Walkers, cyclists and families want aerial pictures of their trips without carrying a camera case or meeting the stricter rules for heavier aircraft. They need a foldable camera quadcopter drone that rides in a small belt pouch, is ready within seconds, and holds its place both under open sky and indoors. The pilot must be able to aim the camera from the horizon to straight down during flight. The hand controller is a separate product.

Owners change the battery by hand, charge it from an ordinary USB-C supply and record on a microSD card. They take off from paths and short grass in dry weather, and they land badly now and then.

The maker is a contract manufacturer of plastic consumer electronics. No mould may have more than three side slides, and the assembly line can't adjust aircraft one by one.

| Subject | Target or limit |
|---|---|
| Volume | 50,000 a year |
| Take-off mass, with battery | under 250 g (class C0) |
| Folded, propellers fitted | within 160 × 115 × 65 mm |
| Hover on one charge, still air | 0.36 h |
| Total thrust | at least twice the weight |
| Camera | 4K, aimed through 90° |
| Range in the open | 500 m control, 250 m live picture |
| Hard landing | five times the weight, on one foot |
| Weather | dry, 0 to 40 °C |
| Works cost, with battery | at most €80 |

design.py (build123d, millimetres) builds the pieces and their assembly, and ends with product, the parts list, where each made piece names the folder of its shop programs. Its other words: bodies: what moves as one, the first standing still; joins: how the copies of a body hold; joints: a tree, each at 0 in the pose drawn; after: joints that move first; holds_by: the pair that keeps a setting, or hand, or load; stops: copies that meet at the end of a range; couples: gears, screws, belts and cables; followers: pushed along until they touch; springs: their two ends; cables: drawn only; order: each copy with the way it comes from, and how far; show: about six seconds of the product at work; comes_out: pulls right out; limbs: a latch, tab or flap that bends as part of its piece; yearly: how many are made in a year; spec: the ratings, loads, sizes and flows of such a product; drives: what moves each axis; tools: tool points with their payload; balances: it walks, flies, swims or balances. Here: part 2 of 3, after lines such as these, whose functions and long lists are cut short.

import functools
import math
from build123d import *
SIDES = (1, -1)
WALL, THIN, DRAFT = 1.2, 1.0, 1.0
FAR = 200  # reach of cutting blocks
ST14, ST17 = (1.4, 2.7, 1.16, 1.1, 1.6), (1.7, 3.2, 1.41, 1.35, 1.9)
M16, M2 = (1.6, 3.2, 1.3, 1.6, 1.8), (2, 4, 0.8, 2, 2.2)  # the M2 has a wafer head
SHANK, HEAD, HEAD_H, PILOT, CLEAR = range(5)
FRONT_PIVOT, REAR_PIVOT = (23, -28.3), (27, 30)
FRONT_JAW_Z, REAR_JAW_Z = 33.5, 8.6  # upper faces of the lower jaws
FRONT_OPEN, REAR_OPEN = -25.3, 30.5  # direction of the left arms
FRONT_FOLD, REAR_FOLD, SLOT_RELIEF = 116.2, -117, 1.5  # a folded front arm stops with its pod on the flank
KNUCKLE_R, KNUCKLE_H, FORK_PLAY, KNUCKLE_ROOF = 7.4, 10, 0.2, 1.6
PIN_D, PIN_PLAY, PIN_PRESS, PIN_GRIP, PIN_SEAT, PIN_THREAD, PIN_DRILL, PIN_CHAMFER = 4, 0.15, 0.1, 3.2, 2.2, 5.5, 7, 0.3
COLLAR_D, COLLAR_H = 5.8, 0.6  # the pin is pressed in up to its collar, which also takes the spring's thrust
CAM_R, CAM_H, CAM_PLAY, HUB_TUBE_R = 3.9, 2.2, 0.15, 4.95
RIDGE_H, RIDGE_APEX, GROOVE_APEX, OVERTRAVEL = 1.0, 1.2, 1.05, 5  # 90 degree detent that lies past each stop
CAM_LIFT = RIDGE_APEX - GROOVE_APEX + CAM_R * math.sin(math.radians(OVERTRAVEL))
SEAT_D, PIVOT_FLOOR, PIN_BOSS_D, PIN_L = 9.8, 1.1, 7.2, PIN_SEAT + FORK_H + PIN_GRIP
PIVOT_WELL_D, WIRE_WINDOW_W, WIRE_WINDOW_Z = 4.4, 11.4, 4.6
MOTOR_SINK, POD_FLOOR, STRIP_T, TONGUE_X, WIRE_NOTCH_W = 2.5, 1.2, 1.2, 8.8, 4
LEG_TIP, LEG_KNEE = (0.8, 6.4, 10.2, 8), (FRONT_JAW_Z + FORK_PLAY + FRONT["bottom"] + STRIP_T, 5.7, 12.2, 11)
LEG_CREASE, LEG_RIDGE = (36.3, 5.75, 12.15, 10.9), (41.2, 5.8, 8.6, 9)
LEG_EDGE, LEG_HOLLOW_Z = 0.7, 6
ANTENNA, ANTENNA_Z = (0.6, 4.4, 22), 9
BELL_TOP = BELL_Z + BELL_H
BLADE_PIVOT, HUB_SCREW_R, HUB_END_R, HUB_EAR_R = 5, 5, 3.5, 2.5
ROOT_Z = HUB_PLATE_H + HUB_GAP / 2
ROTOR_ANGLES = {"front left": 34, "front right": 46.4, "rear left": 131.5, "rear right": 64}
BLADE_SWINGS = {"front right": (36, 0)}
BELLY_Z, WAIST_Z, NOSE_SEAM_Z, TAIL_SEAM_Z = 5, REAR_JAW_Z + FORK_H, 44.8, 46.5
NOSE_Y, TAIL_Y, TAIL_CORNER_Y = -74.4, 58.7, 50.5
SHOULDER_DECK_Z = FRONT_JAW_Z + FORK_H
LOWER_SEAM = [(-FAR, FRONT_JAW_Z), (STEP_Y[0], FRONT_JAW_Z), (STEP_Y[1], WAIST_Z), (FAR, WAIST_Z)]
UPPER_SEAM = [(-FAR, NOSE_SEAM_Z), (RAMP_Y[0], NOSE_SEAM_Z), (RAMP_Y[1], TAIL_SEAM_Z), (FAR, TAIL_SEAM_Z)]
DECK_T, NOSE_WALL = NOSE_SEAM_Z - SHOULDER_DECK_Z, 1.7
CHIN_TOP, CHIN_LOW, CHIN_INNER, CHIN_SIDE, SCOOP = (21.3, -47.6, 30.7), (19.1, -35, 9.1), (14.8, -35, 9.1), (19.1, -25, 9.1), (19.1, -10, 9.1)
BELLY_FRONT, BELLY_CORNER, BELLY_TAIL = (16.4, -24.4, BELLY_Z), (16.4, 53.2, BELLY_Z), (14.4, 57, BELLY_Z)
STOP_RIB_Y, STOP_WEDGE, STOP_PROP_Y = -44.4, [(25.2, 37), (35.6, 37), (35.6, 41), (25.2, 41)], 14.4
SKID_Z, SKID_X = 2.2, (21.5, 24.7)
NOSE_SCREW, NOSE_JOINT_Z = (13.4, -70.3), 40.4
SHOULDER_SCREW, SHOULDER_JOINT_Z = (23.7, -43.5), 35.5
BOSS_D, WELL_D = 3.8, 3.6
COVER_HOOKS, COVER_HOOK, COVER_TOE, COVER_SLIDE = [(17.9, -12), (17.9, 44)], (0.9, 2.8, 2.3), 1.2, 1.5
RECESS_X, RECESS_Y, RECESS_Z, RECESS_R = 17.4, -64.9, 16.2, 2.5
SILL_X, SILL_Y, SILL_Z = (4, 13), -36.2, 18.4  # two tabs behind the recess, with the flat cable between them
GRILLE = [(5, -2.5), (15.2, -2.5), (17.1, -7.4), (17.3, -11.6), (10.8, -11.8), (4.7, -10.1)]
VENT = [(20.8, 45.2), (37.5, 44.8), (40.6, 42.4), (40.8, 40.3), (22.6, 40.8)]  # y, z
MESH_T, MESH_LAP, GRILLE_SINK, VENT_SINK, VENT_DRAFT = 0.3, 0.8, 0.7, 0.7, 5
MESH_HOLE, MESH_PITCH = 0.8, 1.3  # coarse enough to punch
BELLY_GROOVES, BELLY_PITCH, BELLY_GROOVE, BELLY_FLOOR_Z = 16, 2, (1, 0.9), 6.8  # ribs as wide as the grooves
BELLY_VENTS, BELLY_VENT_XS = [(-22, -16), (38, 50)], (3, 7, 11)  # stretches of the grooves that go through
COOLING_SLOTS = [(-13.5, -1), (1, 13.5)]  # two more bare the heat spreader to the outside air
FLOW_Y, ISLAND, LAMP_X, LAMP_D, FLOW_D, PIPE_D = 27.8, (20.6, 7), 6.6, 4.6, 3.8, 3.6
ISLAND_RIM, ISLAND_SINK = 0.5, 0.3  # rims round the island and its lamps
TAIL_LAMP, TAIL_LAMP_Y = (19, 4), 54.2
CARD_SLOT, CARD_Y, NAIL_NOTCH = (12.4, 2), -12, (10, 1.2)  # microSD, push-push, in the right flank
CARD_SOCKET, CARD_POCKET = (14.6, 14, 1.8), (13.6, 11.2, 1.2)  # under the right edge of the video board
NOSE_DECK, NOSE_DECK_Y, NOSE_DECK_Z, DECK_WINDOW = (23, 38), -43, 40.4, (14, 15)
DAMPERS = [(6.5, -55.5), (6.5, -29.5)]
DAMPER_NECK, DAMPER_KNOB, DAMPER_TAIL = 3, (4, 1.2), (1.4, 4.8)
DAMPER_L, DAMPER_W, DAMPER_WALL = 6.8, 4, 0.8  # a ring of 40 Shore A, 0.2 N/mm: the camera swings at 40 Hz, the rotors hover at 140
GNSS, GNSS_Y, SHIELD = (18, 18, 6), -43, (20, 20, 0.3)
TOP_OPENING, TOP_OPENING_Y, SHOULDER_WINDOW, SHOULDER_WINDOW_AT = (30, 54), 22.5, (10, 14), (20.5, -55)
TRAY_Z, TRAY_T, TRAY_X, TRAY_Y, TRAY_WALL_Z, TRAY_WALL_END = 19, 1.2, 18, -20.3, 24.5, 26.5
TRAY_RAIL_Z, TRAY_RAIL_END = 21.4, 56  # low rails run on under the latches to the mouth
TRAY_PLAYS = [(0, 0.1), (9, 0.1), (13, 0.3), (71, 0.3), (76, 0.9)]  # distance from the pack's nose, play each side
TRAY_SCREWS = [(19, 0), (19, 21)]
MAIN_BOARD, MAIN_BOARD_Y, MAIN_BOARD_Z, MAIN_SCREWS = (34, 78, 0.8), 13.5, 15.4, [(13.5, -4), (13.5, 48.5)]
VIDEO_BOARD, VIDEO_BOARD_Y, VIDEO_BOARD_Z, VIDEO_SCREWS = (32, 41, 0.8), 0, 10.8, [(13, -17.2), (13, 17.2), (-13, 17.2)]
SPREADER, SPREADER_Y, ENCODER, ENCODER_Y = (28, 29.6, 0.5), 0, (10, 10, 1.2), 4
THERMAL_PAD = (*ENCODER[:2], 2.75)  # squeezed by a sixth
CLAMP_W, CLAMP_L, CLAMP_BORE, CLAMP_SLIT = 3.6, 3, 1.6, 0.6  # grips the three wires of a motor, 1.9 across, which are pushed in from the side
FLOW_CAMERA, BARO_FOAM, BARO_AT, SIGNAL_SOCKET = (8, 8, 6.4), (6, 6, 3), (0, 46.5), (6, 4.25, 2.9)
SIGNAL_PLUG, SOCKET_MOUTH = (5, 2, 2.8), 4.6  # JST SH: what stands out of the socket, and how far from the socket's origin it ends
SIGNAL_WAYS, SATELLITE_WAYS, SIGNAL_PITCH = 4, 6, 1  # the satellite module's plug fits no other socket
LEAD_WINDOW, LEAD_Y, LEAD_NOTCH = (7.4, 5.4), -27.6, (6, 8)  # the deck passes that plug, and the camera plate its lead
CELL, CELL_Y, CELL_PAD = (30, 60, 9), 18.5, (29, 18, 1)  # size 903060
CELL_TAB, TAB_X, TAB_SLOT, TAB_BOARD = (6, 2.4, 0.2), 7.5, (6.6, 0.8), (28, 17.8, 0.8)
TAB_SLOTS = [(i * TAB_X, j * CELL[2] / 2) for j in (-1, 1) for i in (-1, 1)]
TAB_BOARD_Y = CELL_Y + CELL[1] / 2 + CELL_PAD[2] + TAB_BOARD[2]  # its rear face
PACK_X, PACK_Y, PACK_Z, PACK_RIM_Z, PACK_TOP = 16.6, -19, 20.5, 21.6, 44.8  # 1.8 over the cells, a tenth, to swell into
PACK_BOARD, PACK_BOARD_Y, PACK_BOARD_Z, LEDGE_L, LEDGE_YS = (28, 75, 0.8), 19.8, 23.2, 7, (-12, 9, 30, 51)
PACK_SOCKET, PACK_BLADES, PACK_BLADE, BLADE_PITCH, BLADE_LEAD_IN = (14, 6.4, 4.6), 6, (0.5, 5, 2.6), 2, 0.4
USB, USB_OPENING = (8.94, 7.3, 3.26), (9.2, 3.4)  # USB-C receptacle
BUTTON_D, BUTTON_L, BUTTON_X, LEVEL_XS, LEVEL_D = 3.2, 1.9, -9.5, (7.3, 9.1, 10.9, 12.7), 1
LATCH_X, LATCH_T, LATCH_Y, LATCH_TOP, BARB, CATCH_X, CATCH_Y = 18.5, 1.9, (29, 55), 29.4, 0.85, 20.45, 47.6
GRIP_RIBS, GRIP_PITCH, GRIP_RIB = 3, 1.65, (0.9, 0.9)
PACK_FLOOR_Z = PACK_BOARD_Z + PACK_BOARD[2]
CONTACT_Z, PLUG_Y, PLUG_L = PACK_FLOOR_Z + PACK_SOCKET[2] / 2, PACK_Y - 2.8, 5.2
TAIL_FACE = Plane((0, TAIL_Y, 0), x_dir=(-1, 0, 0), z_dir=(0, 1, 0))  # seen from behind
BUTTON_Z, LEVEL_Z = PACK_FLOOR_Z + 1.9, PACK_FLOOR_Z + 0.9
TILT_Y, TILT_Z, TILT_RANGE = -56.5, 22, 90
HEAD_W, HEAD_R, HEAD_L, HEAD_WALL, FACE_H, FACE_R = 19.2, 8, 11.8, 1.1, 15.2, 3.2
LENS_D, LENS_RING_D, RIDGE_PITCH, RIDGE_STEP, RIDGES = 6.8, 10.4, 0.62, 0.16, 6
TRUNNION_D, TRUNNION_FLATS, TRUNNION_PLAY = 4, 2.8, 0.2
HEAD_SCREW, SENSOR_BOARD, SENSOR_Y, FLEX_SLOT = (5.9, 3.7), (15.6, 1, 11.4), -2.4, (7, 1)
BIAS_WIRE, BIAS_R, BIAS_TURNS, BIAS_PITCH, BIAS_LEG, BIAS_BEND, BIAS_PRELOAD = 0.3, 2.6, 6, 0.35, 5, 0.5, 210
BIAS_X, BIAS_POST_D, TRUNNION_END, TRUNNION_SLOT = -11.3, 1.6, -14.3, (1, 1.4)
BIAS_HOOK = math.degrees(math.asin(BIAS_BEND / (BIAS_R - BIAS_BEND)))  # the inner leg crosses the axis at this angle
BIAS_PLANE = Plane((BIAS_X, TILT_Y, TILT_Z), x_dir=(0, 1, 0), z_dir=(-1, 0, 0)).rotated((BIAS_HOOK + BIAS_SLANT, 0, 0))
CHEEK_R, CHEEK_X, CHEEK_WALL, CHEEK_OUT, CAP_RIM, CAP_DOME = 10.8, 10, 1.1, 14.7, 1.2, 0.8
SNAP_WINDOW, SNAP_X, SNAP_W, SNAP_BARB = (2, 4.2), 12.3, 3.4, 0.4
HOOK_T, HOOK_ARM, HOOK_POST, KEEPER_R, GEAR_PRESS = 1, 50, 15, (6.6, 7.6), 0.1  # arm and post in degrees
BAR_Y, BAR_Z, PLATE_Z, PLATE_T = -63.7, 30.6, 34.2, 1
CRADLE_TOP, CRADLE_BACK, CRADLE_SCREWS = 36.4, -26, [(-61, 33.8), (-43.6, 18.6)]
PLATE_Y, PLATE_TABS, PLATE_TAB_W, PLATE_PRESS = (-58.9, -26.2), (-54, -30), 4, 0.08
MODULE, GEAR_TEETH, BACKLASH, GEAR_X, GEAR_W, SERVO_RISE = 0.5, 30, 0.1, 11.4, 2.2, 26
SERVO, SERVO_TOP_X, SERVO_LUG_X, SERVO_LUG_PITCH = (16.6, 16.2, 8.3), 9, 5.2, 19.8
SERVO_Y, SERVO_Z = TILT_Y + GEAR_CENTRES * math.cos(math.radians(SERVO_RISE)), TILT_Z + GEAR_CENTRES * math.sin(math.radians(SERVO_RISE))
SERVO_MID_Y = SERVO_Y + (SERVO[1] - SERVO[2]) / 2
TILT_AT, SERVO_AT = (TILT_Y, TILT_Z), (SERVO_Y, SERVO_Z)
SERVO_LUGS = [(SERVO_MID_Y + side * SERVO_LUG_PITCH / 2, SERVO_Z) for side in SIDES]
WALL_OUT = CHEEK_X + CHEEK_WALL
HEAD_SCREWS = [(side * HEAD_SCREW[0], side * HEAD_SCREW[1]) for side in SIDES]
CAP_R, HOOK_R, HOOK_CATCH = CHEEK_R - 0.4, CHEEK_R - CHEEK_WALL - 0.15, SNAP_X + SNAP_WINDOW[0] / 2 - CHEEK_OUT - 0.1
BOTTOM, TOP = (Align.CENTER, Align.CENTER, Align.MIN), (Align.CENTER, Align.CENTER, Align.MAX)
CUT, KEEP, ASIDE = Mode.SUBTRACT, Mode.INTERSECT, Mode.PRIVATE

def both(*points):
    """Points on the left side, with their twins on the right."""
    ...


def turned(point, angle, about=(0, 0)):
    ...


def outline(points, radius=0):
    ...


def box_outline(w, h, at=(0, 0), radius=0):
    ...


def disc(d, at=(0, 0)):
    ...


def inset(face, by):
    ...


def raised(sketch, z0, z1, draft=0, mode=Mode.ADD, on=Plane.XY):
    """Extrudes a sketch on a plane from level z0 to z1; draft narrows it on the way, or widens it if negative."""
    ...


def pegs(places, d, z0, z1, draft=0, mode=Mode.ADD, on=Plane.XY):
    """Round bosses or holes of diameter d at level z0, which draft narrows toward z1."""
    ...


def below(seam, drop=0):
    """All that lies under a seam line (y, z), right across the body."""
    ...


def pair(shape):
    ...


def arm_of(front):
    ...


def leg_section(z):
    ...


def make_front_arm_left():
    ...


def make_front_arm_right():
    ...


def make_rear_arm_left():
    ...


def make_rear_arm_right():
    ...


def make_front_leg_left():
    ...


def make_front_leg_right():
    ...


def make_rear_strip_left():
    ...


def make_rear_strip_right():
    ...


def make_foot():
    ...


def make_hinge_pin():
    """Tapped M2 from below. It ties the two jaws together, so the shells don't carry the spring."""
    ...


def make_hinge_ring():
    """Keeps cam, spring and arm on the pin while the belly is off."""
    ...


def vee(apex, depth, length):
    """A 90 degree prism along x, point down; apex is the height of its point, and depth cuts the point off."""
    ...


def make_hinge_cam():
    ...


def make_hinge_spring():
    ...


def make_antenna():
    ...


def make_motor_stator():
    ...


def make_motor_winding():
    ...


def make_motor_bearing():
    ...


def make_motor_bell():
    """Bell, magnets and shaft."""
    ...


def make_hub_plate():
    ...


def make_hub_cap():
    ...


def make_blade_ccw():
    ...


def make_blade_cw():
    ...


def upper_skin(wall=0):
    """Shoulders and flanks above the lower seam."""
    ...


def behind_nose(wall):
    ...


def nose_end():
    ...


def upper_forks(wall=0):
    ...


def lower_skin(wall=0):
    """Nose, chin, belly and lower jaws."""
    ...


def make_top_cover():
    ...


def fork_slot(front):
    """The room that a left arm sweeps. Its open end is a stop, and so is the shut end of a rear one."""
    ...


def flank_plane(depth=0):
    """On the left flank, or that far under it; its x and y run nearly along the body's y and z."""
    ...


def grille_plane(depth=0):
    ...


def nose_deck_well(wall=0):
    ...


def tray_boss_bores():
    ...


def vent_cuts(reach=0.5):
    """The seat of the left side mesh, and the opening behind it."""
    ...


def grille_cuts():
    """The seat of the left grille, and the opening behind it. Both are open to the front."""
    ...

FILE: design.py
def make_main_body():
    tray_top = TRAY_Z + TRAY_T
    with BuildPart() as p:
        add([upper_skin(), *upper_forks()])
        add(below(UPPER_SEAM), mode=KEEP)
        add(upper_skin(WALL) & below(UPPER_SEAM, DECK_T), mode=CUT)
        add(upper_forks(WALL), mode=CUT)
        add(below(LOWER_SEAM), mode=CUT)
        add(nose_end() - behind_nose(WALL + 0.05), mode=CUT)
        # Nose deck for the camera and the satellite module, the opening over the battery, and the slots for the cover's hooks
        add(nose_deck_well(WALL))
        add(nose_deck_well(), mode=CUT)
        pegs(both(*DAMPERS), DAMPER_NECK, NOSE_DECK_Z, NOSE_SEAM_Z, mode=CUT)
        windows = [box_outline(*TOP_OPENING, (0, TOP_OPENING_Y), 6), box_outline(*DECK_WINDOW, (0, GNSS_Y), 3), box_outline(*LEAD_WINDOW, (0, LEAD_Y), 1), box_outline(60, 12, (0, -72.5))]
        raised(windows + [box_outline(*SHOULDER_WINDOW, at, 3) for at in both(SHOULDER_WINDOW_AT)], NOSE_DECK_Z - 1, TAIL_SEAM_Z, mode=CUT)
        slot_l = COVER_HOOK[1] + COVER_SLIDE + 0.3
        raised([box_outline(COVER_HOOK[0] + 0.3, slot_l, (x, y + slot_l / 2)) for x, y in both(*COVER_HOOKS)], NOSE_SEAM_Z, TAIL_SEAM_Z, mode=CUT)
        # Bosses
        pegs(both(SHOULDER_SCREW), BOSS_D + 0.4, SHOULDER_DECK_Z, SHOULDER_JOINT_Z, DRAFT)
        add(pair(raised(box_outline(10, WALL, (SHOULDER_SCREW[0] + 5, STOP_RIB_Y)), SHOULDER_DECK_Z, SHOULDER_JOINT_Z + 0.2, 0.5, ASIDE) & upper_skin(WALL / 2)))
        pegs(both(SHOULDER_SCREW), ST17[PILOT], SHOULDER_JOINT_Z, SHOULDER_JOINT_Z + 5.6, mode=CUT)
        pegs(both(*TRAY_SCREWS), BOSS_D + 0.2, TAIL_SEAM_Z - 0.5, tray_top, 0.5)
        add(pair(raised(box_outline(4, 2.8, (TRAY_SCREWS[0][0] + 2, TRAY_SCREWS[0][1])), 40, tray_top, 0.5, ASIDE) & upper_skin(WALL / 2)))
        add(tray_boss_bores(), mode=CUT)
        pegs(both(*TRAY_SCREWS), ST17[PILOT], tray_top, tray_top + 6, mode=CUT)
        # Upper jaws
        add(pair(fork_slot(True)), mode=CUT)
        pegs(both(FRONT_PIVOT), PIN_BOSS_D, NOSE_SEAM_Z, SHOULDER_DECK_Z + PIN_GRIP - 0.4, DRAFT)
        pegs(both(FRONT_PIVOT), PIN_D - PIN_PRESS, SHOULDER_DECK_Z, 50, mode=CUT)
        seat = pegs([REAR_PIVOT], SEAT_D, WAIST_Z, 32, -DRAFT, ASIDE)[0]
        add([twin for jaw in upper_forks(WALL / 2)[::2] for twin in pair(seat & jaw)])
        pegs(both(REAR_PIVOT), PIN_D - PIN_PRESS, WAIST_Z, WAIST_Z + PIN_GRIP + 0.2, mode=CUT)
        for pivot, z in ((FRONT_PIVOT, SHOULDER_DECK_Z), (REAR_PIVOT, WAIST_Z)):
            pegs(both(pivot), COLLAR_D + 0.1, z, z + COLLAR_H, mode=CUT)
            pegs(both(pivot), PIN_D + 0.5, z + COLLAR_H, z + COLLAR_H + 0.35, 45, CUT)
        # Battery mouth with the catches for its latches, and the vents
        raised([box_outline(2.2, 1.1, at) for at in both((CATCH_X + 1, CATCH_Y + 0.45))], LATCH_TOP + 0.9, WAIST_Z, 0.5)
        raised(box_outline(2 * CATCH_X + 0.1, 10, (0, CATCH_Y + 4)), WAIST_Z, LATCH_TOP + 0.4, 0.5, CUT)
        raised(box_outline(2 * PACK_X + 0.8, 20, (0, 60)), WAIST_Z, PACK_TOP + 0.3, 0.5, CUT)
        raised(box_outline(60, 20, (0, TAIL_CORNER_Y + 10.1)), WAIST_Z, LATCH_TOP + 0.4, 0.5, CUT)
        add([twin for cut in vent_cuts() for twin in pair(cut)], mode=CUT)
    return p.part


def camera_recess():
    plan = raised(box_outline(2 * RECESS_X, 34, (0, RECESS_Y + 17), RECESS_R), 0, 38, -0.6, ASIDE)
    return plan & raised(box_outline(2 * RECESS_X + 0.3, 40, (0, RECESS_Z + 20), RECESS_R), 0, FAR, mode=ASIDE, on=Plane.XZ)


def screw_wells():
    pivots = [s for pivot, z in ((FRONT_PIVOT, FRONT_JAW_Z), (REAR_PIVOT, REAR_JAW_Z)) for s in pegs(both(pivot), PIVOT_WELL_D, z - PIN_SEAT - PIVOT_FLOOR, z - 8, -DRAFT, ASIDE)]
    return pivots + [s for place, z in ((NOSE_SCREW, NOSE_JOINT_Z), (SHOULDER_SCREW, SHOULDER_JOINT_Z)) for s in pegs(both(place), WELL_D, z - WALL, z - 8, -DRAFT, ASIDE)]


def tail_lamp_notch():
    return raised(box_outline(TAIL_LAMP[0], 8, (0, TAIL_LAMP_Y + 4)), BELLY_Z, BELLY_Z + TAIL_LAMP[1], DRAFT, ASIDE)


def belly_grooves():
    length = BELLY_TAIL[1] - BELLY_FRONT[1] - 2
    with BuildSketch() as plan:
        with Locations((0, (BELLY_TAIL[1] + BELLY_FRONT[1]) / 2)), GridLocations(BELLY_PITCH, 0, BELLY_GROOVES, 1):
            Rectangle(BELLY_GROOVE[0], length + 1)
        edge = [BELLY_FRONT[:2], BELLY_CORNER[:2], BELLY_TAIL[:2]]
        add(inset(outline(edge + [(-x, y) for x, y in edge[::-1]]), 0.6), mode=KEEP)
        add(box_outline(TAIL_LAMP[0] + 0.4, 8, (0, TAIL_LAMP_Y + 3.2)), mode=CUT)
        with Locations((0, FLOW_Y)):
            RectangleRounded(*ISLAND, 3, mode=CUT)
    return plan.sketch


def island_field():
    """Sunk between the island's rim and the rings of its lamps."""
    field = inset(box_outline(*ISLAND, (0, FLOW_Y), 3), ISLAND_RIM) & box_outline(2 * LAMP_X, FAR)
    return raised(field.cut(*[disc(LAMP_D + 2 * ISLAND_RIM, at) for at in both((LAMP_X, FLOW_Y))]).faces(), BELLY_Z, BELLY_Z + ISLAND_SINK, mode=ASIDE)


def card_slot(reach=24):
    on = Plane((0, CARD_Y, VIDEO_BOARD_Z - 0.9), x_dir=(0, 1, 0), z_dir=(-1, 0, 0))
    half, notch = [v / 2 for v in CARD_SLOT], NAIL_NOTCH[0] / 2
    edge = [(half[0], -half[1]), (half[0], half[1]), (notch, half[1] + NAIL_NOTCH[1])]
    return raised(outline(edge + [(-x, y) for x, y in edge[::-1]], 0.5), 16.2, reach, mode=ASIDE, on=on)

def make_belly_shell():
    with BuildPart() as p:
        add(lower_skin())
        add(lower_skin(WALL), mode=CUT)
        add(below(LOWER_SEAM), mode=KEEP)
        add((behind_nose(0) & upper_skin() & nose_end() & below(UPPER_SEAM)) - behind_nose(WALL) - below(LOWER_SEAM))
        # Camera recess
        add(camera_recess(), mode=CUT)
        add(pair(raised(box_outline(SILL_X[1] - SILL_X[0], WALL, (sum(SILL_X) / 2, SILL_Y)), SILL_Z, CHIN_LOW[2], -0.5, ASIDE) & lower_skin(WALL / 2)))
        # Lower jaws, each with the two grooves of its detent
        prop = raised(box_outline(6, WALL, (TRAY_X + 3.2, STOP_PROP_Y)), WAIST_Z, BELLY_Z, -0.5, ASIDE)
        add([twin for back in (raised(outline(STOP_WEDGE), WAIST_Z, SKID_Z, -0.5, ASIDE), prop) for twin in pair(back & lower_skin(WALL / 2))])
        raised([box_outline(2.6, WALL, at) for at in both((TRAY_X + 1.5, STOP_PROP_Y))], WAIST_Z, TRAY_Z + TRAY_T, 0.5)
        add(pair(fork_slot(False)), mode=CUT)
        for pivot, z, start, fold in ((FRONT_PIVOT, FRONT_JAW_Z, FRONT_OPEN, FRONT_FOLD), (REAR_PIVOT, REAR_JAW_Z, REAR_OPEN, REAR_FOLD)):
            add([seat & lower_skin(WALL / 2) for seat in pegs(both(pivot), SEAT_D, z, 0, -0.6, ASIDE)])
            past = math.copysign(OVERTRAVEL, fold)
            add([g for angle in (start - past, start + fold + past) for g in pair(Location((*pivot, z), angle) * vee(GROOVE_APEX, GROOVE_APEX, 2 * CAM_R + 0.6))], mode=CUT)
            pegs(both(pivot), PIN_D + PIN_PLAY, z, z - PIN_SEAT, mode=CUT)
            pegs(both(pivot), PIN_D + PIN_PLAY + 0.6, z, z - 0.4, 45, CUT)
            pegs(both(pivot), M2[CLEAR], z, z - PIN_SEAT - PIVOT_FLOOR, mode=CUT)
        # Screw wells under nose and shoulders
        for place, z in ((NOSE_SCREW, NOSE_JOINT_Z), (SHOULDER_SCREW, SHOULDER_JOINT_Z)):
            add([boss & lower_skin(WALL / 2) for boss in pegs(both(place), WELL_D + 2, z, z - 8, -DRAFT, ASIDE)])
            pegs(both(place), ST17[CLEAR], z, z - 2, mode=CUT)
        add(screw_wells(), mode=CUT)
        # Ribbed belly with its vents and windows
        raised(belly_grooves(), BELLY_Z, BELLY_Z + BELLY_GROOVE[1], mode=CUT)
        raised([box_outline(BELLY_GROOVE[0], b - a, place) for a, b in BELLY_VENTS + COOLING_SLOTS for x in BELLY_VENT_XS for place in both((x, (a + b) / 2))], BELLY_Z, BELLY_FLOOR_Z + 0.5, mode=CUT)
        add(island_field(), mode=CUT)
        pegs(both((LAMP_X, FLOW_Y)), LAMP_D, BELLY_Z, BELLY_FLOOR_Z, mode=CUT)
        pegs([(0, FLOW_Y)], FLOW_D, BELLY_Z, BELLY_FLOOR_Z, mode=CUT)
        add(tail_lamp_notch(), mode=CUT)
        pegs(VIDEO_SCREWS, 3.6, VIDEO_BOARD_Z, BELLY_FLOOR_Z - 0.5, -DRAFT)
        pegs(VIDEO_SCREWS, ST14[PILOT], VIDEO_BOARD_Z, BELLY_FLOOR_Z, mode=CUT)
        add(card_slot(), mode=CUT)
        add([twin for cut in grille_cuts() for twin in pair(cut)], mode=CUT)
    return p.part


def mesh_holes(face):
    """Staggered holes all over a mesh, inside its rim."""
    field, box = inset(face, MESH_LAP / 2 + MESH_HOLE / 2 + 0.1), face.bounding_box()
    rise = MESH_PITCH * math.sqrt(3) / 2
    grid = [(box.min.X + MESH_PITCH * (i + j % 2 / 2), box.min.Y + 0.95 + rise * j) for i in range(int(box.size.X / MESH_PITCH) + 1) for j in range(int(box.size.Y / rise) + 1)]
    return [p for p in grid if field.is_inside(p)]


def grille_outline():
    return outline(GRILLE, 0.5)


def vent_outline():
    return outline(VENT, 0.6)


def perforated(face):
    with BuildPart() as p:
        raised(face, 0, MESH_T)
        pegs(mesh_holes(face), MESH_HOLE, 0, MESH_T, mode=CUT)
    return p.part


def make_nose_grille():
    return perforated(grille_outline())


def make_side_mesh():
    return perforated(vent_outline())


def make_belly_window():
    """Flow window between two lamp lenses, whose pipes reach up to the lamps."""
    lamps = both((LAMP_X, 0))
    with BuildPart() as p:
        with BuildSketch():
            RectangleRounded(*ISLAND, 3)
        extrude(amount=THIN)
        pegs(lamps, LAMP_D - 0.1, 0, BELLY_Z - BELLY_FLOOR_Z + 0.4, DRAFT)
        pegs([(0, 0)], FLOW_D - 0.1, 0, -0.8, DRAFT)
        chamfer(p.edges().group_by(Axis.Z)[0], 0.5)
        pegs(lamps, PIPE_D, THIN, MAIN_BOARD_Z - BELLY_FLOOR_Z - 1.6, DRAFT)
    return p.part


def make_tail_lens():
    """Its convex face spreads the light of the status lamps."""
    with BuildPart() as p:
        low, top = BELLY_Z, BELLY_Z + TAIL_LAMP[1]
        with BuildSketch(Plane.YZ):
            with BuildLine():
                Polyline((BELLY_TAIL[1] + 0.3, top), (TAIL_LAMP_Y + 0.07, top), (TAIL_LAMP_Y, low), (BELLY_TAIL[1] - 0.3, low))
                RadiusArc((BELLY_TAIL[1] - 0.3, low), (BELLY_TAIL[1] + 0.3, top), -TAIL_LAMP[1])
            make_face()
        extrude(amount=TAIL_LAMP[0] / 2 - 0.1, both=True)
    return p.part


def tray_outline():
    edge = [(TRAY_X, TRAY_Y), (TRAY_X, TAIL_CORNER_Y + 5.5), (PACK_X - 0.8, TAIL_Y)]
    return outline(edge + [(-x, y) for x, y in edge[::-1]])


def make_battery_tray():
    top, lane = TRAY_Z + TRAY_T, [(PACK_X + play, PACK_Y - 0.1 + along) for along, play in TRAY_PLAYS]
    with BuildPart() as p:
        with BuildSketch(Plane.XY.offset(TRAY_Z)):
            add(tray_outline())
            with Locations(both(*TRAY_SCREWS)):
                Circle(BOSS_D / 2 + 0.2)
        extrude(amount=TRAY_T)
        raised(box_outline(2 * TRAY_X, TRAY_WALL_END - TRAY_Y, (0, (TRAY_WALL_END + TRAY_Y) / 2)), top, TRAY_WALL_Z, 0.6)
        raised(box_outline(2 * TRAY_X, TRAY_RAIL_END - TRAY_WALL_END + 1, (0, (TRAY_RAIL_END + TRAY_WALL_END - 1) / 2)), top, TRAY_RAIL_Z)
        raised(outline(lane + [(-x, y) for x, y in lane[::-1]]), top, TRAY_WALL_Z, -0.6, CUT)
        raised([box_outline(8, BOSS_D + 1.2, place) for place in both(*TRAY_SCREWS)], top, TRAY_WALL_Z, -DRAFT, CUT)
        raised(box_outline(PACK_BLADES * BLADE_PITCH, PACK_BLADE[1] + 1, (0, PACK_Y + PACK_BLADE[1] / 2 - 0.4)), TRAY_Z, top, mode=CUT)
        # A yoke round the battery plug takes the push of the pack off the board
        raised(box_outline(PACK_SOCKET[0] + 3.2, PLUG_L + 1.2, (0, PLUG_Y - 0.8)), TRAY_Z, TRAY_WALL_Z, 0.6)
        raised(box_outline(PACK_SOCKET[0] + 0.8, PLUG_L + 0.4, (0, PLUG_Y)), TRAY_Z, TRAY_WALL_Z, -0.6, CUT)
        raised([box_outline(1.2, TAIL_Y - PACK_Y - 2, (side * 10, (TAIL_Y + PACK_Y) / 2)) for side in SIDES], top, PACK_Z)
        with BuildSketch(Plane.XY.offset(TRAY_Z)):
            with Locations((0, CELL_Y)), GridLocations(6, 16.5, 3, 4):
                SlotOverall(14.5, 4.6, rotation=90)
            with Locations(both((13.6, CELL_Y + 2))), GridLocations(0, 21, 1, 2):
                SlotOverall(18, 3.8, rotation=90)
        extrude(amount=TRAY_T, mode=CUT)
        pegs(both(*MAIN_SCREWS), 3.6, TRAY_Z, MAIN_BOARD_Z + MAIN_BOARD[2], DRAFT)
        pegs(both(*MAIN_SCREWS), ST14[PILOT], MAIN_BOARD_Z, top, mode=CUT)
        pegs(both(*TRAY_SCREWS), ST17[CLEAR], TRAY_Z, top, mode=CUT)
    return p.part


def board(size, holes=(), at_y=0):
    with BuildPart() as p:
        with BuildSketch():
            RectangleRounded(size[0], size[1], 1)
        extrude(amount=size[2])
        if holes:
            pegs([(x, y - at_y) for x, y in holes], ST14[CLEAR], 0, size[2], mode=CUT)
    return p.part


def make_main_board():
    return board(MAIN_BOARD, both(*MAIN_SCREWS), MAIN_BOARD_Y)


def make_video_board():
    return board(VIDEO_BOARD, VIDEO_SCREWS, VIDEO_BOARD_Y)


def make_battery_board():
    return board(PACK_BOARD)


def pad(size, radius):
    with BuildPart() as p:
        with BuildSketch():
            RectangleRounded(size[0], size[1], radius)
        extrude(amount=size[2])
    return p.part


def make_heat_spreader():
    return pad(SPREADER, 2)


def make_satellite_shield():
    return pad(SHIELD, 2)


def make_thermal_pad():
    return pad(THERMAL_PAD, 1)


def make_barometer_foam():
    return pad(BARO_FOAM, 1)


def make_cell_pad():
    """Covers the whole front end of the stack."""
    return pad(CELL_PAD, 0.5)


def make_tab_pad():
    """Covers the rear end of the stack; its slits pass the tabs."""
    with BuildPart() as p:
        with BuildSketch():
            RectangleRounded(*CELL_PAD[:2], 1)
            with Locations([(math.copysign(CELL_PAD[0] / 2, x), z) for x, z in TAB_SLOTS]):
                Rectangle(CELL_PAD[0] - 2 * TAB_X + TAB_SLOT[0], 1, mode=CUT)
        extrude(amount=CELL_PAD[2])
    return p.part


def make_tab_board():
    """Stands behind the cells, whose tabs are soldered into its plated slots."""
    with BuildPart() as p:
        with BuildSketch():
            RectangleRounded(*TAB_BOARD[:2], 1)
            with Locations(TAB_SLOTS):
                SlotOverall(*TAB_SLOT, mode=CUT)
        extrude(amount=TAB_BOARD[2])
    return p.part


def make_wire_clamp():
    with BuildPart() as p:
        with BuildSketch():
            RectangleRounded(CLAMP_W, CLAMP_W, 0.5)
            Circle(CLAMP_BORE / 2, mode=CUT)
            Rectangle(CLAMP_SLIT, CLAMP_W, align=(Align.CENTER, Align.MAX), mode=CUT)
        extrude(amount=CLAMP_L)
    return p.part


def make_video_encoder():
    return pad(ENCODER, 0.2)


def make_card_socket():
    """Hangs from the board, with its mouth to the right flank."""
    with BuildPart() as p:
        Box(*CARD_SOCKET, align=TOP)
        with Locations((-CARD_SOCKET[0] / 2, 0, -CARD_SOCKET[2] / 2)):
            Box(*CARD_POCKET, align=(Align.MIN, Align.CENTER, Align.CENTER), mode=CUT)
    return p.part


def make_cell():
    with BuildPart() as p:
        Box(*CELL, align=BOTTOM)
        fillet(p.edges().filter_by(Axis.Y), 1.5)
        with Locations(both((TAB_X, (CELL[1] + CELL_TAB[1]) / 2, (CELL[2] + TAB_SLOT[1] - CELL_TAB[2]) / 2))):
            Box(*CELL_TAB)
    return p.part


def make_satellite_module():
    with BuildPart() as p:
        raised(box_outline(*GNSS[:2], radius=0.5), 0, GNSS[2] - 4)
        raised(box_outline(GNSS[0] - 1, GNSS[1] - 1, radius=2.5), GNSS[2] - 4, GNSS[2])
    return p.part


def make_flow_camera():
    with BuildPart() as p:
        Box(FLOW_CAMERA[0], FLOW_CAMERA[1], 3.4, align=TOP)
        Cylinder(3, FLOW_CAMERA[2], align=TOP)
    return p.part


def make_signal_socket(ways=SIGNAL_WAYS):
    """JST SH, with its plug."""
    wider = (ways - SIGNAL_WAYS) * SIGNAL_PITCH
    with BuildPart() as p:
        with Locations((0, SIGNAL_PLUG[1] + SIGNAL_SOCKET[1] / 2 - SOCKET_MOUTH, 0)):
            Box(SIGNAL_SOCKET[0] + wider, *SIGNAL_SOCKET[1:], align=TOP)
        with Locations((0, SIGNAL_PLUG[1] / 2 - SOCKET_MOUTH, SIGNAL_PLUG[2] - SIGNAL_SOCKET[2])):
            Box(SIGNAL_PLUG[0] + wider, *SIGNAL_PLUG[1:], align=TOP)
    return p.part


def make_battery_plug():
    """Blade header, six ways, standing on the main board."""
    with BuildPart() as p:
        raised(box_outline(PACK_SOCKET[0], PLUG_L, (0, PLUG_Y)), MAIN_BOARD_Z + MAIN_BOARD[2], PACK_FLOOR_Z + PACK_SOCKET[2])
        with Locations((0, PACK_Y - 0.3 + PACK_BLADE[1] / 2, CONTACT_Z)), GridLocations(BLADE_PITCH, 0, PACK_BLADES, 1):
            Box(*PACK_BLADE)
        chamfer(p.edges().filter_by(Axis.Z).group_by(Axis.Y)[-1], 0.2)
    return p.part


def make_battery_socket():
    with BuildPart() as p:
        raised(box_outline(*PACK_SOCKET[:2], (0, PACK_Y + 0.1 + PACK_SOCKET[1] / 2)), PACK_FLOOR_Z, PACK_FLOOR_Z + PACK_SOCKET[2])
        with Locations((0, PACK_Y + PACK_BLADE[1] / 2, CONTACT_Z)), GridLocations(BLADE_PITCH, 0, PACK_BLADES, 1):
            Box(PACK_BLADE[0], PACK_BLADE[1] + 0.6, PACK_BLADE[2] + 0.4, mode=CUT)
        chamfer(p.edges().filter_by(Axis.Z).group_by(Axis.Y)[0].sort_by(Axis.X)[1:-1], BLADE_LEAD_IN)
    return p.part


def make_usb_socket():
    with BuildPart() as p:
        with BuildSketch(Plane.XZ):
            SlotOverall(USB[0], USB[2])
        extrude(amount=USB[1])
        with BuildSketch(Plane.XZ):
            SlotOverall(8.34, 2.56)
            Rectangle(6.69, 0.7, mode=CUT)
        extrude(amount=6.2, mode=CUT)
    return p.part


def pack_outline():
    edge = [(PACK_X, PACK_Y), (PACK_X, TAIL_Y - 2.6), (PACK_X - 1.6, TAIL_Y)]
    return outline(edge + [(-x, y) for x, y in edge[::-1]], 1.3)


def latch_outline():
    """Root, spring arm, barb with its lead-in, and the ribbed pad at the corner of the tail, which lies along the pull."""
    out, (root, end) = LATCH_X + LATCH_T, LATCH_Y
    ribs = [end - GRIP_PITCH * k for k in range(GRIP_RIBS)][::-1]
    grip = [corner for y in ribs for corner in ((out, y - GRIP_RIB[0]), (out + GRIP_RIB[1], y - GRIP_RIB[0]), (out + GRIP_RIB[1], y - 0.2), (out, y))]
    return [(PACK_X - 0.5, root - 1.5), (out, root + 1.5), (out, CATCH_Y - 3.4), (out + BARB, CATCH_Y - 0.7), (out + BARB, CATCH_Y - 0.15), (out, CATCH_Y - 0.15),
            *grip, (LATCH_X, end), (LATCH_X, root + 3), (PACK_X - 0.5, root + 2.5)]


def pack_room(wall=THIN):
    """The roof falls at the nose, under the ramp of the deck."""
    return raised(inset(pack_outline(), wall) if wall else pack_outline(), PACK_RIM_Z, PACK_TOP - wall, 0.6, ASIDE) & below(UPPER_SEAM, DECK_T + 0.3 + wall)


def pack_notches():
    """For the blade socket and the USB-C socket."""
    return Compound([raised(box_outline(PACK_SOCKET[0] + 0.6, 2.4, (0, PACK_Y + 1.1)), PACK_RIM_Z, PACK_FLOOR_Z + PACK_SOCKET[2] + 0.1, DRAFT, ASIDE),
                     raised(box_outline(USB_OPENING[0] + 0.2, 2.4, (0, TAIL_Y - 1.1)), PACK_RIM_Z, PACK_FLOOR_Z + USB_OPENING[1], DRAFT, ASIDE)])


def tail_holes(reach=0):
    """For the button and the four level lamps."""
    return pegs([(-BUTTON_X, BUTTON_Z)], BUTTON_D + 0.3, reach, -1.2, 0, ASIDE, TAIL_FACE) + pegs([(-x, LEVEL_Z) for x in LEVEL_XS], LEVEL_D, reach, -1.2, 0, ASIDE, TAIL_FACE)


def make_battery_case():
    with BuildPart() as p:
        add(pack_room(0))
        raised([outline([(side * x, y) for x, y in latch_outline()]) for side in SIDES], PACK_RIM_Z, LATCH_TOP, 0.6)
        add(pack_room(), mode=CUT)
        # A bulkhead backs the front pad and holds the board down; ribs back the tab board
        roof, bulkhead_y = PACK_TOP - THIN, CELL_Y - CELL[1] / 2 - CELL_PAD[2] - THIN / 2
        raised(box_outline(2 * PACK_X - THIN - 0.2, THIN + 0.1, (0, bulkhead_y)), roof, PACK_FLOOR_Z, 0.5)
        raised(box_outline(PACK_SOCKET[0] + 0.4, 3, (0, bulkhead_y)), PACK_RIM_Z, PACK_FLOOR_Z + PACK_SOCKET[2] + 0.1, DRAFT, CUT)
        raised(box_outline(1.2, TAIL_Y - TAB_BOARD_Y - 0.6, (0, (TAIL_Y + TAB_BOARD_Y - 0.6) / 2)), roof, PACK_FLOOR_Z + USB[2] + 0.05, 0.5)
        raised([box_outline(3, 1.2, at) for at in both((PACK_X - 2.1, TAB_BOARD_Y + 0.6))], roof, PACK_FLOOR_Z + 0.1, 0.5)
        add([pack_notches(), *tail_holes()], mode=CUT)
    return p.part


def make_battery_lid():
    with BuildPart() as p:
        raised(pack_outline(), PACK_Z, PACK_RIM_Z)
        chamfer(p.faces().sort_by(Axis.Z)[0].edges(), 0.2)
        # Ledges carry the board and locate the lid in the case
        for w, top in ((1.9, PACK_BOARD_Z), (1.3, PACK_FLOOR_Z)):
            raised([box_outline(w, LEDGE_L, place) for y in LEDGE_YS for place in both((PACK_X - THIN - 0.1 - w / 2, y))], PACK_RIM_Z, top)
        # Two stops fill the notches of the sockets and hold the board lengthwise, so that its switch keeps clear of the button
        front, rear = PACK_BOARD_Y - PACK_BOARD[1] / 2 - 0.1, PACK_BOARD_Y + PACK_BOARD[1] / 2 + 0.1
        stops = [box_outline(PACK_SOCKET[0] + 0.2, front - PACK_Y, (0, (front + PACK_Y) / 2)), box_outline(USB_OPENING[0] - 0.1, TAIL_Y - rear, (0, (rear + TAIL_Y) / 2))]
        raised(stops, PACK_RIM_Z, PACK_FLOOR_Z - 0.1)
    return p.part


def make_power_button():
    with BuildPart() as p:
        Cylinder(BUTTON_D / 2, BUTTON_L, align=BOTTOM)
        fillet(p.faces().sort_by(Axis.Z)[-1].edges(), 0.4)
        raised(box_outline(BUTTON_D + 2, 3.4, radius=0.5), 0, -0.9)
    return p.part


def head_loft(wall=0):
    front = HEAD_L - wall * 2.1
    sections = [Plane.XZ.offset(y) * box_outline(w - 2 * wall, h - 2 * wall, radius=max(r - wall, 0.3)) for y, w, h, r in ((0, HEAD_W, 2 * HEAD_R, 0.8), (front, HEAD_W - 0.6, FACE_H, FACE_R))]
    return Solid.make_loft([s.outer_wire() for s in sections], ruled=True)


def make_camera_front():
    """Built about the tilt axis. Its face falls to the lens in ridges."""
    with BuildPart() as p:
        add(head_loft())
        add(head_loft(HEAD_WALL), mode=CUT)
        field = box_outline(HEAD_W - 2, FACE_H - 1.4, radius=FACE_R - 0.7)
        for k in range(RIDGES + 1):
            ring = disc(LENS_RING_D + 2 * RIDGE_PITCH * (RIDGES + 1 - k)).intersect(field).faces()[0]
            raised(ring, HEAD_L, HEAD_L - RIDGE_STEP * (k + 1), mode=CUT, on=Plane.XZ)
        pegs([(0, 0)], LENS_RING_D, HEAD_L - RIDGE_STEP * (RIDGES + 1), HEAD_L - 0.5, 10, on=Plane.XZ)
        pegs([(0, 0)], LENS_D + 0.1, HEAD_L - 4, HEAD_L, mode=CUT, on=Plane.XZ)
        pegs(HEAD_SCREWS, 3.3, HEAD_L - 2, -SENSOR_Y, DRAFT, on=Plane.XZ)
        pegs(HEAD_SCREWS, ST14[PILOT], -SENSOR_Y, 7.4, mode=CUT, on=Plane.XZ)
        pegs([(0, 0)], TRUNNION_D + 0.1, -HEAD_W, HEAD_W, mode=CUT, on=Plane.YZ)
    return p.part


def drum(wall=0):
    half = disc(2 * (HEAD_R - wall)).intersect(box_outline(2 * HEAD_R, 4 * HEAD_R, (HEAD_R, 0))).faces()[0]
    taper = box_outline(HEAD_W - 2 * wall, 4 * HEAD_R)
    return raised(half, -HEAD_W, HEAD_W, mode=ASIDE, on=Plane.YZ) & raised(taper, 0, -HEAD_R - 1, DRAFT, ASIDE, Plane.XZ)


def shaft_flats(play=0):
    return disc(TRUNNION_D + play).intersect(box_outline(TRUNNION_FLATS + play, 2 * TRUNNION_D)).faces()[0]


def head_wells():
    return pegs(HEAD_SCREWS, ST14[HEAD] + 0.1, -SENSOR_Y - SENSOR_BOARD[1] - THIN, -HEAD_R, -0.5, ASIDE, Plane.XZ)


def flex_notch():
    """The flat cable leaves the drum at the bottom, which never rises as far as the servo."""
    return raised(box_outline(FLEX_SLOT[0], 3, (0, -HEAD_R)), 0, -FLEX_SLOT[1], mode=ASIDE, on=Plane.XZ)


def make_camera_back():
    board_back = SENSOR_Y + SENSOR_BOARD[1]
    with BuildPart() as p:
        add(drum())
        add(drum(HEAD_WALL), mode=CUT)
        pegs(HEAD_SCREWS, 4.7, 0, -board_back, 0.5, on=Plane.XZ)
        add([s & drum(0.5) for s in pegs(HEAD_SCREWS, 4.7, 0, -HEAD_R, -0.5, ASIDE, Plane.XZ)])
        add(head_wells(), mode=CUT)
        pegs(HEAD_SCREWS, ST14[CLEAR], 3, -1, mode=CUT, on=Plane.XZ)
        add(flex_notch(), mode=CUT)
        pegs([(0, 0)], TRUNNION_D, HEAD_W / 2 - HEAD_WALL - 0.1, GEAR_X, on=Plane.YZ)
        pegs([(0, 0)], TRUNNION_D, HEAD_WALL + 0.1 - HEAD_W / 2, TRUNNION_END, on=Plane.YZ)
        raised(shaft_flats(), GEAR_X, GEAR_X + GEAR_W, on=Plane.YZ)
        chamfer(p.edges().group_by(Axis.X)[0] + p.edges().group_by(Axis.X)[-1], 0.3)
        raised(box_outline(2 * TRUNNION_D, TRUNNION_SLOT[0]), TRUNNION_END, TRUNNION_END + TRUNNION_SLOT[1], mode=CUT, on=Plane.YZ)
    return p.part


def make_tilt_spring():
    wire, high = BIAS_WIRE / 2, BIAS_TURNS * BIAS_PITCH
    with BuildPart() as p:
        pegs([(0, 0)], 2 * (BIAS_R + wire) + 0.02, -wire - 0.01, high + wire + 0.01)
        pegs([(0, 0)], 2 * (BIAS_R - wire) - 0.02, -1, high + 1, mode=CUT)
        pegs([(BIAS_R, 0)], BIAS_WIRE, 0, BIAS_LEG, on=Plane.XZ)
        pegs([(0, high)], BIAS_WIRE, -TRUNNION_D / 2, BIAS_R, on=Plane.YZ.rotated((0, 0, BIAS_HOOK)))
    return p.part


def make_camera_module():
    with BuildPart() as p:
        with Locations((0, SENSOR_Y + SENSOR_BOARD[1] / 2, 0)):
            Box(*SENSOR_BOARD)
        pegs(HEAD_SCREWS, ST14[CLEAR], 0, 4, mode=CUT, on=Plane.XZ)
        raised(box_outline(8, 8), -SENSOR_Y, 6.4, on=Plane.XZ)
        pegs([(0, 0)], LENS_D, 6.4, HEAD_L - 0.9, on=Plane.XZ)
        pegs([(0, 0)], 4, HEAD_L - 0.9, HEAD_L - 1.4, 55, CUT, Plane.XZ)
        with Locations((0, 1.95 - HEAD_L + 1.5, 0)):
            Sphere(2.4)
    return p.part


def snap_windows(reach=CHEEK_R + 1):
    """The windows of the left cheek."""
    # Front, lower and upper
    return [raised(box_outline(*SNAP_WINDOW), CHEEK_R - 1.6, reach, mode=ASIDE, on=Plane((SNAP_X, *TILT_AT), x_dir=(1, 0, 0), z_dir=way)) for way in ((0, -1, 0), (0, 0, -1), (0, 0, 1))]


@functools.cache
def cheek():
    """What both sides of the cradle share, as the left one has it."""
    web = [(BAR_Y, TILT_Z + 5), (BAR_Y, CRADLE_TOP), (CRADLE_BACK, CRADLE_TOP), (CRADLE_BACK, 24.5), (-39.5, 21), (-42, 16.4), (-50, 16.4)]
    with BuildPart() as p:
        raised(outline(web, 0.6), CHEEK_X, WALL_OUT, on=Plane.YZ)
        pegs([TILT_AT], 2 * CHEEK_R, CHEEK_X, WALL_OUT, on=Plane.YZ)
        pegs([TILT_AT], 2 * CHEEK_R, WALL_OUT, CHEEK_OUT, DRAFT, on=Plane.YZ)
        raised(box_outline(CHEEK_WALL, CRADLE_TOP - TILT_Z - 7, (BAR_Y + CHEEK_WALL / 2, (CRADLE_TOP + TILT_Z + 7) / 2)), WALL_OUT, CHEEK_OUT, DRAFT, on=Plane.YZ)
        pegs([TILT_AT], 2 * (CHEEK_R - CHEEK_WALL), WALL_OUT, CHEEK_OUT, -DRAFT, CUT, Plane.YZ)
        add(snap_windows(), mode=CUT)
        pegs([TILT_AT], TRUNNION_D + TRUNNION_PLAY, CHEEK_X, WALL_OUT, mode=CUT, on=Plane.YZ)
        raised([box_outline(PLATE_TAB_W + 0.2, PLATE_T - PLATE_PRESS, (y, PLATE_Z + PLATE_T / 2)) for y in PLATE_TABS], CHEEK_X, WALL_OUT, mode=CUT, on=Plane.YZ)
    return p.part


def make_camera_cradle():
    """The left cheek with the bar, the ties and the servo's seat."""
    with BuildPart() as p:
        add(cheek())
        pegs([SERVO_AT], MODULE * (GEAR_TEETH + 2) + 1, WALL_OUT, CHEEK_OUT, -DRAFT, CUT, Plane.YZ)
        pegs([SERVO_AT], 6, CHEEK_X, WALL_OUT, mode=CUT, on=Plane.YZ)
        raised(box_outline(1.4, CRADLE_TOP - BAR_Z, (BAR_Y + 0.7, (CRADLE_TOP + BAR_Z) / 2)), CHEEK_X, -CHEEK_X, 0.5, on=Plane.YZ)
        pegs(CRADLE_SCREWS, 3.7, CHEEK_X, -CHEEK_X, 0.5, on=Plane.YZ)
        pegs(CRADLE_SCREWS, ST14[PILOT], -CHEEK_X, -CHEEK_X + 4.5, mode=CUT, on=Plane.YZ)
        pegs(SERVO_LUGS, 3.3, CHEEK_X, SERVO_LUG_X, DRAFT, on=Plane.YZ)
        pegs(SERVO_LUGS, ST14[PILOT], SERVO_LUG_X, SERVO_LUG_X + 4, mode=CUT, on=Plane.YZ)
    return p.part


def make_camera_cheek():
    with BuildPart() as p:
        add(cheek().mirror(Plane.YZ))
        pegs(CRADLE_SCREWS, ST14[CLEAR], -CHEEK_X, -WALL_OUT, mode=CUT, on=Plane.YZ)
        pegs([(BIAS_R + (BIAS_WIRE + BIAS_POST_D) / 2, 1 - BIAS_LEG)], BIAS_POST_D, WALL_OUT + BIAS_X, 1.6, on=BIAS_PLANE)
    return p.part


def hook_slit(reach=CHEEK_R):
    """Parts the arm of the front hook from the cap."""
    root, free_end = turned((CHEEK_R, 0), HOOK_ARM), -SNAP_W / 2 - 0.4
    plan = outline([(0, 0), (0, free_end), (reach, free_end), (reach, root[1]), root]) - disc(2 * KEEPER_R[1] + 1)
    return raised(plan, HOOK_CATCH, 0, mode=ASIDE)


def cap_hook():
    """A curved spring arm on a post, with its barb at the free end."""
    inner, barb, tip = HOOK_R - HOOK_T, CHEEK_R - CHEEK_WALL + SNAP_BARB, WALL_OUT - CHEEK_OUT + 0.4
    half = math.degrees(SNAP_W / 2 / HOOK_R)
    with BuildPart() as p:
        with BuildSketch(Plane.XZ.rotated((0, 0, -half))):
            Polygon((inner, tip), (HOOK_R, tip), (HOOK_R, 0), (inner, 0), align=None)
        revolve(axis=Axis.Z, revolution_arc=half + HOOK_ARM + HOOK_POST)
        with BuildSketch(Plane.XZ.rotated((0, 0, -half))):
            Polygon((HOOK_R, tip), (barb, HOOK_CATCH - 0.4), (barb, HOOK_CATCH), (HOOK_R, HOOK_CATCH), align=None)
        revolve(axis=Axis.Z, revolution_arc=2 * half)
        add(hook_slit(), mode=CUT)
    return p.part


def make_cheek_cap():
    """Its middle hook points along x. The ring inside keeps both gears on their shafts."""
    rim, hook = CAP_R, cap_hook()
    with BuildPart() as p:
        with BuildSketch(Plane.XZ):
            with BuildLine():
                Polyline((rim - 1, CAP_RIM - 0.15), (rim - 0.7, CAP_RIM), (rim - 0.3, CAP_RIM), (rim, CAP_RIM - 0.3), (rim, 0), (0, 0), (0, CAP_RIM + CAP_DOME))
                TangentArc((0, CAP_RIM + CAP_DOME), (rim - 1, CAP_RIM - 0.15), tangent=(1, 0))
            make_face()
        revolve(axis=Axis.Z)
        with BuildSketch():
            Circle(KEEPER_R[1])
            Circle(KEEPER_R[0], mode=CUT)
        extrude(amount=GEAR_X + GEAR_W + 0.2 - CHEEK_OUT)
        with PolarLocations(0, 3, -90, 270):
            add(hook)
    return p.part

def make_camera_plate():
    with BuildPart() as p:
        with BuildSketch() as plan:
            add(box_outline(2 * CHEEK_X - 0.2, PLATE_Y[1] - PLATE_Y[0], (0, sum(PLATE_Y) / 2)))
            add([box_outline(2 * WALL_OUT, PLATE_TAB_W, (0, y)) for y in PLATE_TABS])
            add(box_outline(*LEAD_NOTCH, (0, PLATE_Y[1])), mode=CUT)
            fillet(plan.vertices(), 0.5)
            with Locations(both(*DAMPERS)):
                Circle(DAMPER_NECK / 2, mode=CUT)
            with Locations((0, sum(PLATE_Y) / 2)):
                Circle(7, mode=CUT)
        extrude(amount=PLATE_T)
    return p.part


def make_damper():
    """From the underside of the camera plate: a soft ring between two studs. The upper stud is pulled through the deck by its tail."""
    neck, knob, tail, high = DAMPER_NECK / 2, DAMPER_KNOB[0] / 2, DAMPER_TAIL[0] / 2, NOSE_DECK_Z - PLATE_Z
    tip = high + WALL + DAMPER_KNOB[1]
    with BuildPart() as p:
        with BuildSketch(Plane.XZ):
            Polygon((0, -DAMPER_KNOB[1]), (neck - 0.4, -DAMPER_KNOB[1]), (knob, 0), (neck, 0), (neck, high + WALL), (knob, high + WALL), (tail, tip),
                    (tail, tip + DAMPER_TAIL[1]), (0, tip + DAMPER_TAIL[1]), align=None)
        revolve(axis=Axis.Z)
        with BuildSketch(Plane.YZ), Locations((0, (high + PLATE_T) / 2)):
            SlotOverall(DAMPER_L, high - PLATE_T)
        extrude(amount=DAMPER_W / 2, both=True)
        with BuildSketch(Plane.YZ), Locations((0, (high + PLATE_T) / 2)):
            SlotOverall(DAMPER_L - 2 * DAMPER_WALL, high - PLATE_T - 2 * DAMPER_WALL)
        extrude(amount=DAMPER_W, both=True, mode=CUT)
    return p.part


def make_tilt_gear():
    """Involute teeth of 20 degrees; it sits on two flats."""
    pitch_r, pressure = MODULE * GEAR_TEETH / 2, math.radians(20)
    base_r, radii = pitch_r * math.cos(pressure), [pitch_r + MODULE * k for k in (-0.9, 0, 1)]

    def half_angle(r):
        roll = math.acos(base_r / r)
        return math.degrees((math.pi * MODULE - BACKLASH) / (4 * pitch_r) + math.tan(pressure) - pressure - math.tan(roll) + roll)

    flanks = [[turned((r, 0), side * half_angle(r)) for r in radii] for side in SIDES]
    with BuildSketch() as tooth:
        with BuildLine():
            for points in flanks:
                ThreePointArc(*points)
            Line(flanks[0][-1], flanks[1][-1])
            Polyline(flanks[0][0], (pitch_r - 2 * MODULE, flanks[0][0][1]), (pitch_r - 2 * MODULE, flanks[1][0][1]), flanks[1][0])
        make_face()
    with BuildPart() as p:
        with BuildSketch():
            Circle(pitch_r - 1.25 * MODULE)
            with PolarLocations(0, GEAR_TEETH):
                add(tooth.sketch)
            add(shaft_flats(-GEAR_PRESS), mode=CUT)
        extrude(amount=GEAR_W)
    return p.part


def make_tilt_servo():
    """About its output axis, which is x."""
    mid = SERVO_MID_Y - SERVO_Y
    with BuildPart() as p:
        raised(box_outline(*SERVO[1:], (mid, 0), 0.6), SERVO_TOP_X, SERVO_TOP_X - SERVO[0], on=Plane.YZ)
        raised(box_outline(SERVO_LUG_PITCH + 2.6, 4, (mid, 0), 1.5), SERVO_LUG_X, SERVO_LUG_X - 1, on=Plane.YZ)
        pegs([(0, 0)], 7, SERVO_TOP_X, CHEEK_X - 0.2, on=Plane.YZ)
        pegs([(y - SERVO_Y, 0) for y, z in SERVO_LUGS], ST14[CLEAR], 0, SERVO_TOP_X, mode=CUT, on=Plane.YZ)
        pegs([(0, 0)], TRUNNION_D + 0.06, SERVO_LUG_X, CHEEK_X, mode=CUT, on=Plane.YZ)
    return p.part


def make_tilt_servo_output():
    with BuildPart() as p:
        pegs([(0, 0)], TRUNNION_D, SERVO_LUG_X + 0.05, GEAR_X, on=Plane.YZ)
        raised(shaft_flats(), GEAR_X, GEAR_X + GEAR_W, on=Plane.YZ)
    return p.part


def make_screw(size, length):
    """Pan or wafer head with a cross recess; the shank points down from the face that bears."""
    with BuildPart() as p:
        Cylinder(size[HEAD] / 2, size[HEAD_H], align=BOTTOM)
        fillet(p.faces().sort_by(Axis.Z)[-1].edges(), size[HEAD_H] / 2)
        with Locations((0, 0, size[HEAD_H])), PolarLocations(0, 2, angular_range=180):
            Box(size[SHANK], size[SHANK] / 4, size[HEAD_H] / 2, align=TOP, mode=CUT)
        Cylinder(size[SHANK] / 2, length, align=TOP)
    return p.part


# The four corners, in the order of their copies
CORNERS = {"front left": (True, 1), "front right": (True, -1), "rear left": (False, 1), "rear right": (False, -1)}
CLOCKWISE = ("front left", "rear right")
UPWARD = Rot(180, 0, 0)


def hinge_place(corner):
    """On the lower jaw at the pivot, with x along the arm."""
    front, side = CORNERS[corner]
    (x, y), z, angle = (FRONT_PIVOT, FRONT_JAW_Z, FRONT_OPEN) if front else (REAR_PIVOT, REAR_JAW_Z, REAR_OPEN)
    return Location((side * x, y, z), angle if side > 0 else 180 - angle)


def on_arm(corner, x=0, y=0, z=0):
    """A place on an arm, given as on the left one."""
    return hinge_place(corner) * Pos(x, CORNERS[corner][1] * y, z + FORK_PLAY)


def motor_place(corner):
    front, side = CORNERS[corner]
    arm = arm_of(front)
    return on_arm(corner, *arm["motor"], arm["pod_top"] - MOTOR_SINK) * Rot(0, 0, side * arm["pod_turn"])


def rotor_place(corner):
    return Location(motor_place(corner).position, ROTOR_ANGLES[corner])


def hub_place(corner, z=0):
    return rotor_place(corner) * Pos(0, 0, BELL_TOP + z)


def blade_swings(corner):
    return BLADE_SWINGS.get(corner, (0, 0))


def blade_places(corner):
    return [hub_place(corner, ROOT_Z) * Rot(0, 0, angle) * Pos(BLADE_PIVOT, 0, 0) * Rot(0, 0, swing) for angle, swing in zip((0, 180), blade_swings(corner))]


def on_leg(corner, out, z):
    place = motor_place(corner) * Pos(out, 0, 0)
    return Pos(0, 0, z - place.position.Z) * place


def other_side(plane, thickness):
    """The place of a flat piece on the right, turned over, whose twin lies on that plane on the left."""
    flip = lambda v: Vector(-v.X, v.Y, v.Z)
    return Plane(flip(plane.origin + plane.z_dir * thickness), x_dir=flip(plane.x_dir), z_dir=-flip(plane.z_dir)).location


FRONTS = [c for c in CORNERS if CORNERS[c][0]]
TILT_PLACE, SERVO_PLACE = Pos(0, *TILT_AT), Pos(0, *SERVO_AT)
SERVO_PHASE = Rot((2 * SERVO_RISE + 180 - 180 / GEAR_TEETH) % (360 / GEAR_TEETH), 0, 0)
LEG_LEAN = math.atan2(LEG_CREASE[2] - leg_section(LEG_HOLLOW_Z)[2], LEG_CREASE[0] - LEG_HOLLOW_Z)
ANTENNA_OUT = leg_section(LEG_HOLLOW_Z)[2] + (ANTENNA_Z - LEG_HOLLOW_Z) * math.tan(LEG_LEAN) - THIN - ANTENNA[0] / 2
CELL_Z = PACK_FLOOR_Z
STACK_END = Plane.XZ.shift_origin((0, 0, CELL_Z + CELL[2]))  # across the cells, facing forward
SOCKET_AT = {"servo": (4.1, -4), "satellite": (-4.8, -4), "link": (10.8, 12.5), "video": (10.8, -0.8)}
SIGNAL_SOCKETS = [Pos(*SOCKET_AT[name], MAIN_BOARD_Z) for name in ("servo", "link")] + [Pos(*SOCKET_AT["video"], VIDEO_BOARD_Z + VIDEO_BOARD[2]) * UPWARD]

if __name__ == "__main__":
    pin, cam, spring, foot = make_hinge_pin(), make_hinge_cam(), make_hinge_spring(), make_foot()
    stator, winding, bearing, bell = make_motor_stator(), make_motor_winding(), make_motor_bearing(), make_motor_bell()
    hub_plate, hub_cap, blade_cw, blade_ccw = make_hub_plate(), make_hub_cap(), make_blade_cw(), make_blade_ccw()
    grille, mesh, cap, gear, damper = make_nose_grille(), make_side_mesh(), make_cheek_cap(), make_tilt_gear(), make_damper()
    antenna, cell, socket, ring = make_antenna(), make_cell(), make_signal_socket(), make_hinge_ring()
    small_screw, head_screw, shell_screw = make_screw(ST14, 4), make_screw(ST14, 6), make_screw(ST17, 5)
    motor_screw, hinge_screw, clamp = make_screw(M16, 3), make_screw(M2, 6), make_wire_clamp()
    assembly = Compound(children=[
        make_main_body(),  # Main body-1
        make_top_cover(),  # Top cover-1
        make_belly_shell(),  # Belly shell-1
        make_battery_tray(),  # Battery tray-1
        grille_plane(GRILLE_SINK).location * grille,  # Nose grille-1
        other_side(grille_plane(GRILLE_SINK), MESH_T) * grille,  # Nose grille-2
        flank_plane(VENT_SINK).location * mesh,  # Side mesh-1
        other_side(flank_plane(VENT_SINK), MESH_T) * mesh,  # Side mesh-2
        Pos(0, FLOW_Y, BELLY_FLOOR_Z) * make_belly_window(),  # Belly window-1
        make_tail_lens(),  # Tail lens-1
        on_arm("front left") * make_front_arm_left(),  # Front arm left-1
        on_arm("front right") * make_front_arm_right(),  # Front arm right-1
        on_arm("rear left") * make_rear_arm_left(),  # Rear arm left-1
        on_arm("rear right") * make_rear_arm_right(),  # Rear arm right-1
        on_arm("front left") * make_front_leg_left(),  # Front leg left-1
        on_arm("front right") * make_front_leg_right(),  # Front leg right-1
        on_arm("rear left") * make_rear_strip_left(),  # Rear strip left-1
        on_arm("rear right") * make_rear_strip_right(),  # Rear strip right-1
        *[on_leg(c, (LEG_TIP[1] + LEG_TIP[2]) / 2, 0) * foot for c in FRONTS],  # Foot
        *[on_leg(c, ANTENNA_OUT, ANTENNA_Z) * Rot(0, math.degrees(LEG_LEAN), 0) * antenna for c in FRONTS],  # Antenna
        *[hinge_place(c) * Pos(0, 0, -PIN_SEAT) * pin for c in CORNERS],  # Hinge pin
        *[hinge_place(c) * Pos(0, 0, CAM_LIFT) * cam for c in CORNERS],  # Hinge cam
        *[hinge_place(c) * Pos(0, 0, CAM_LIFT + CAM_H) * spring for c in CORNERS],  # Hinge spring
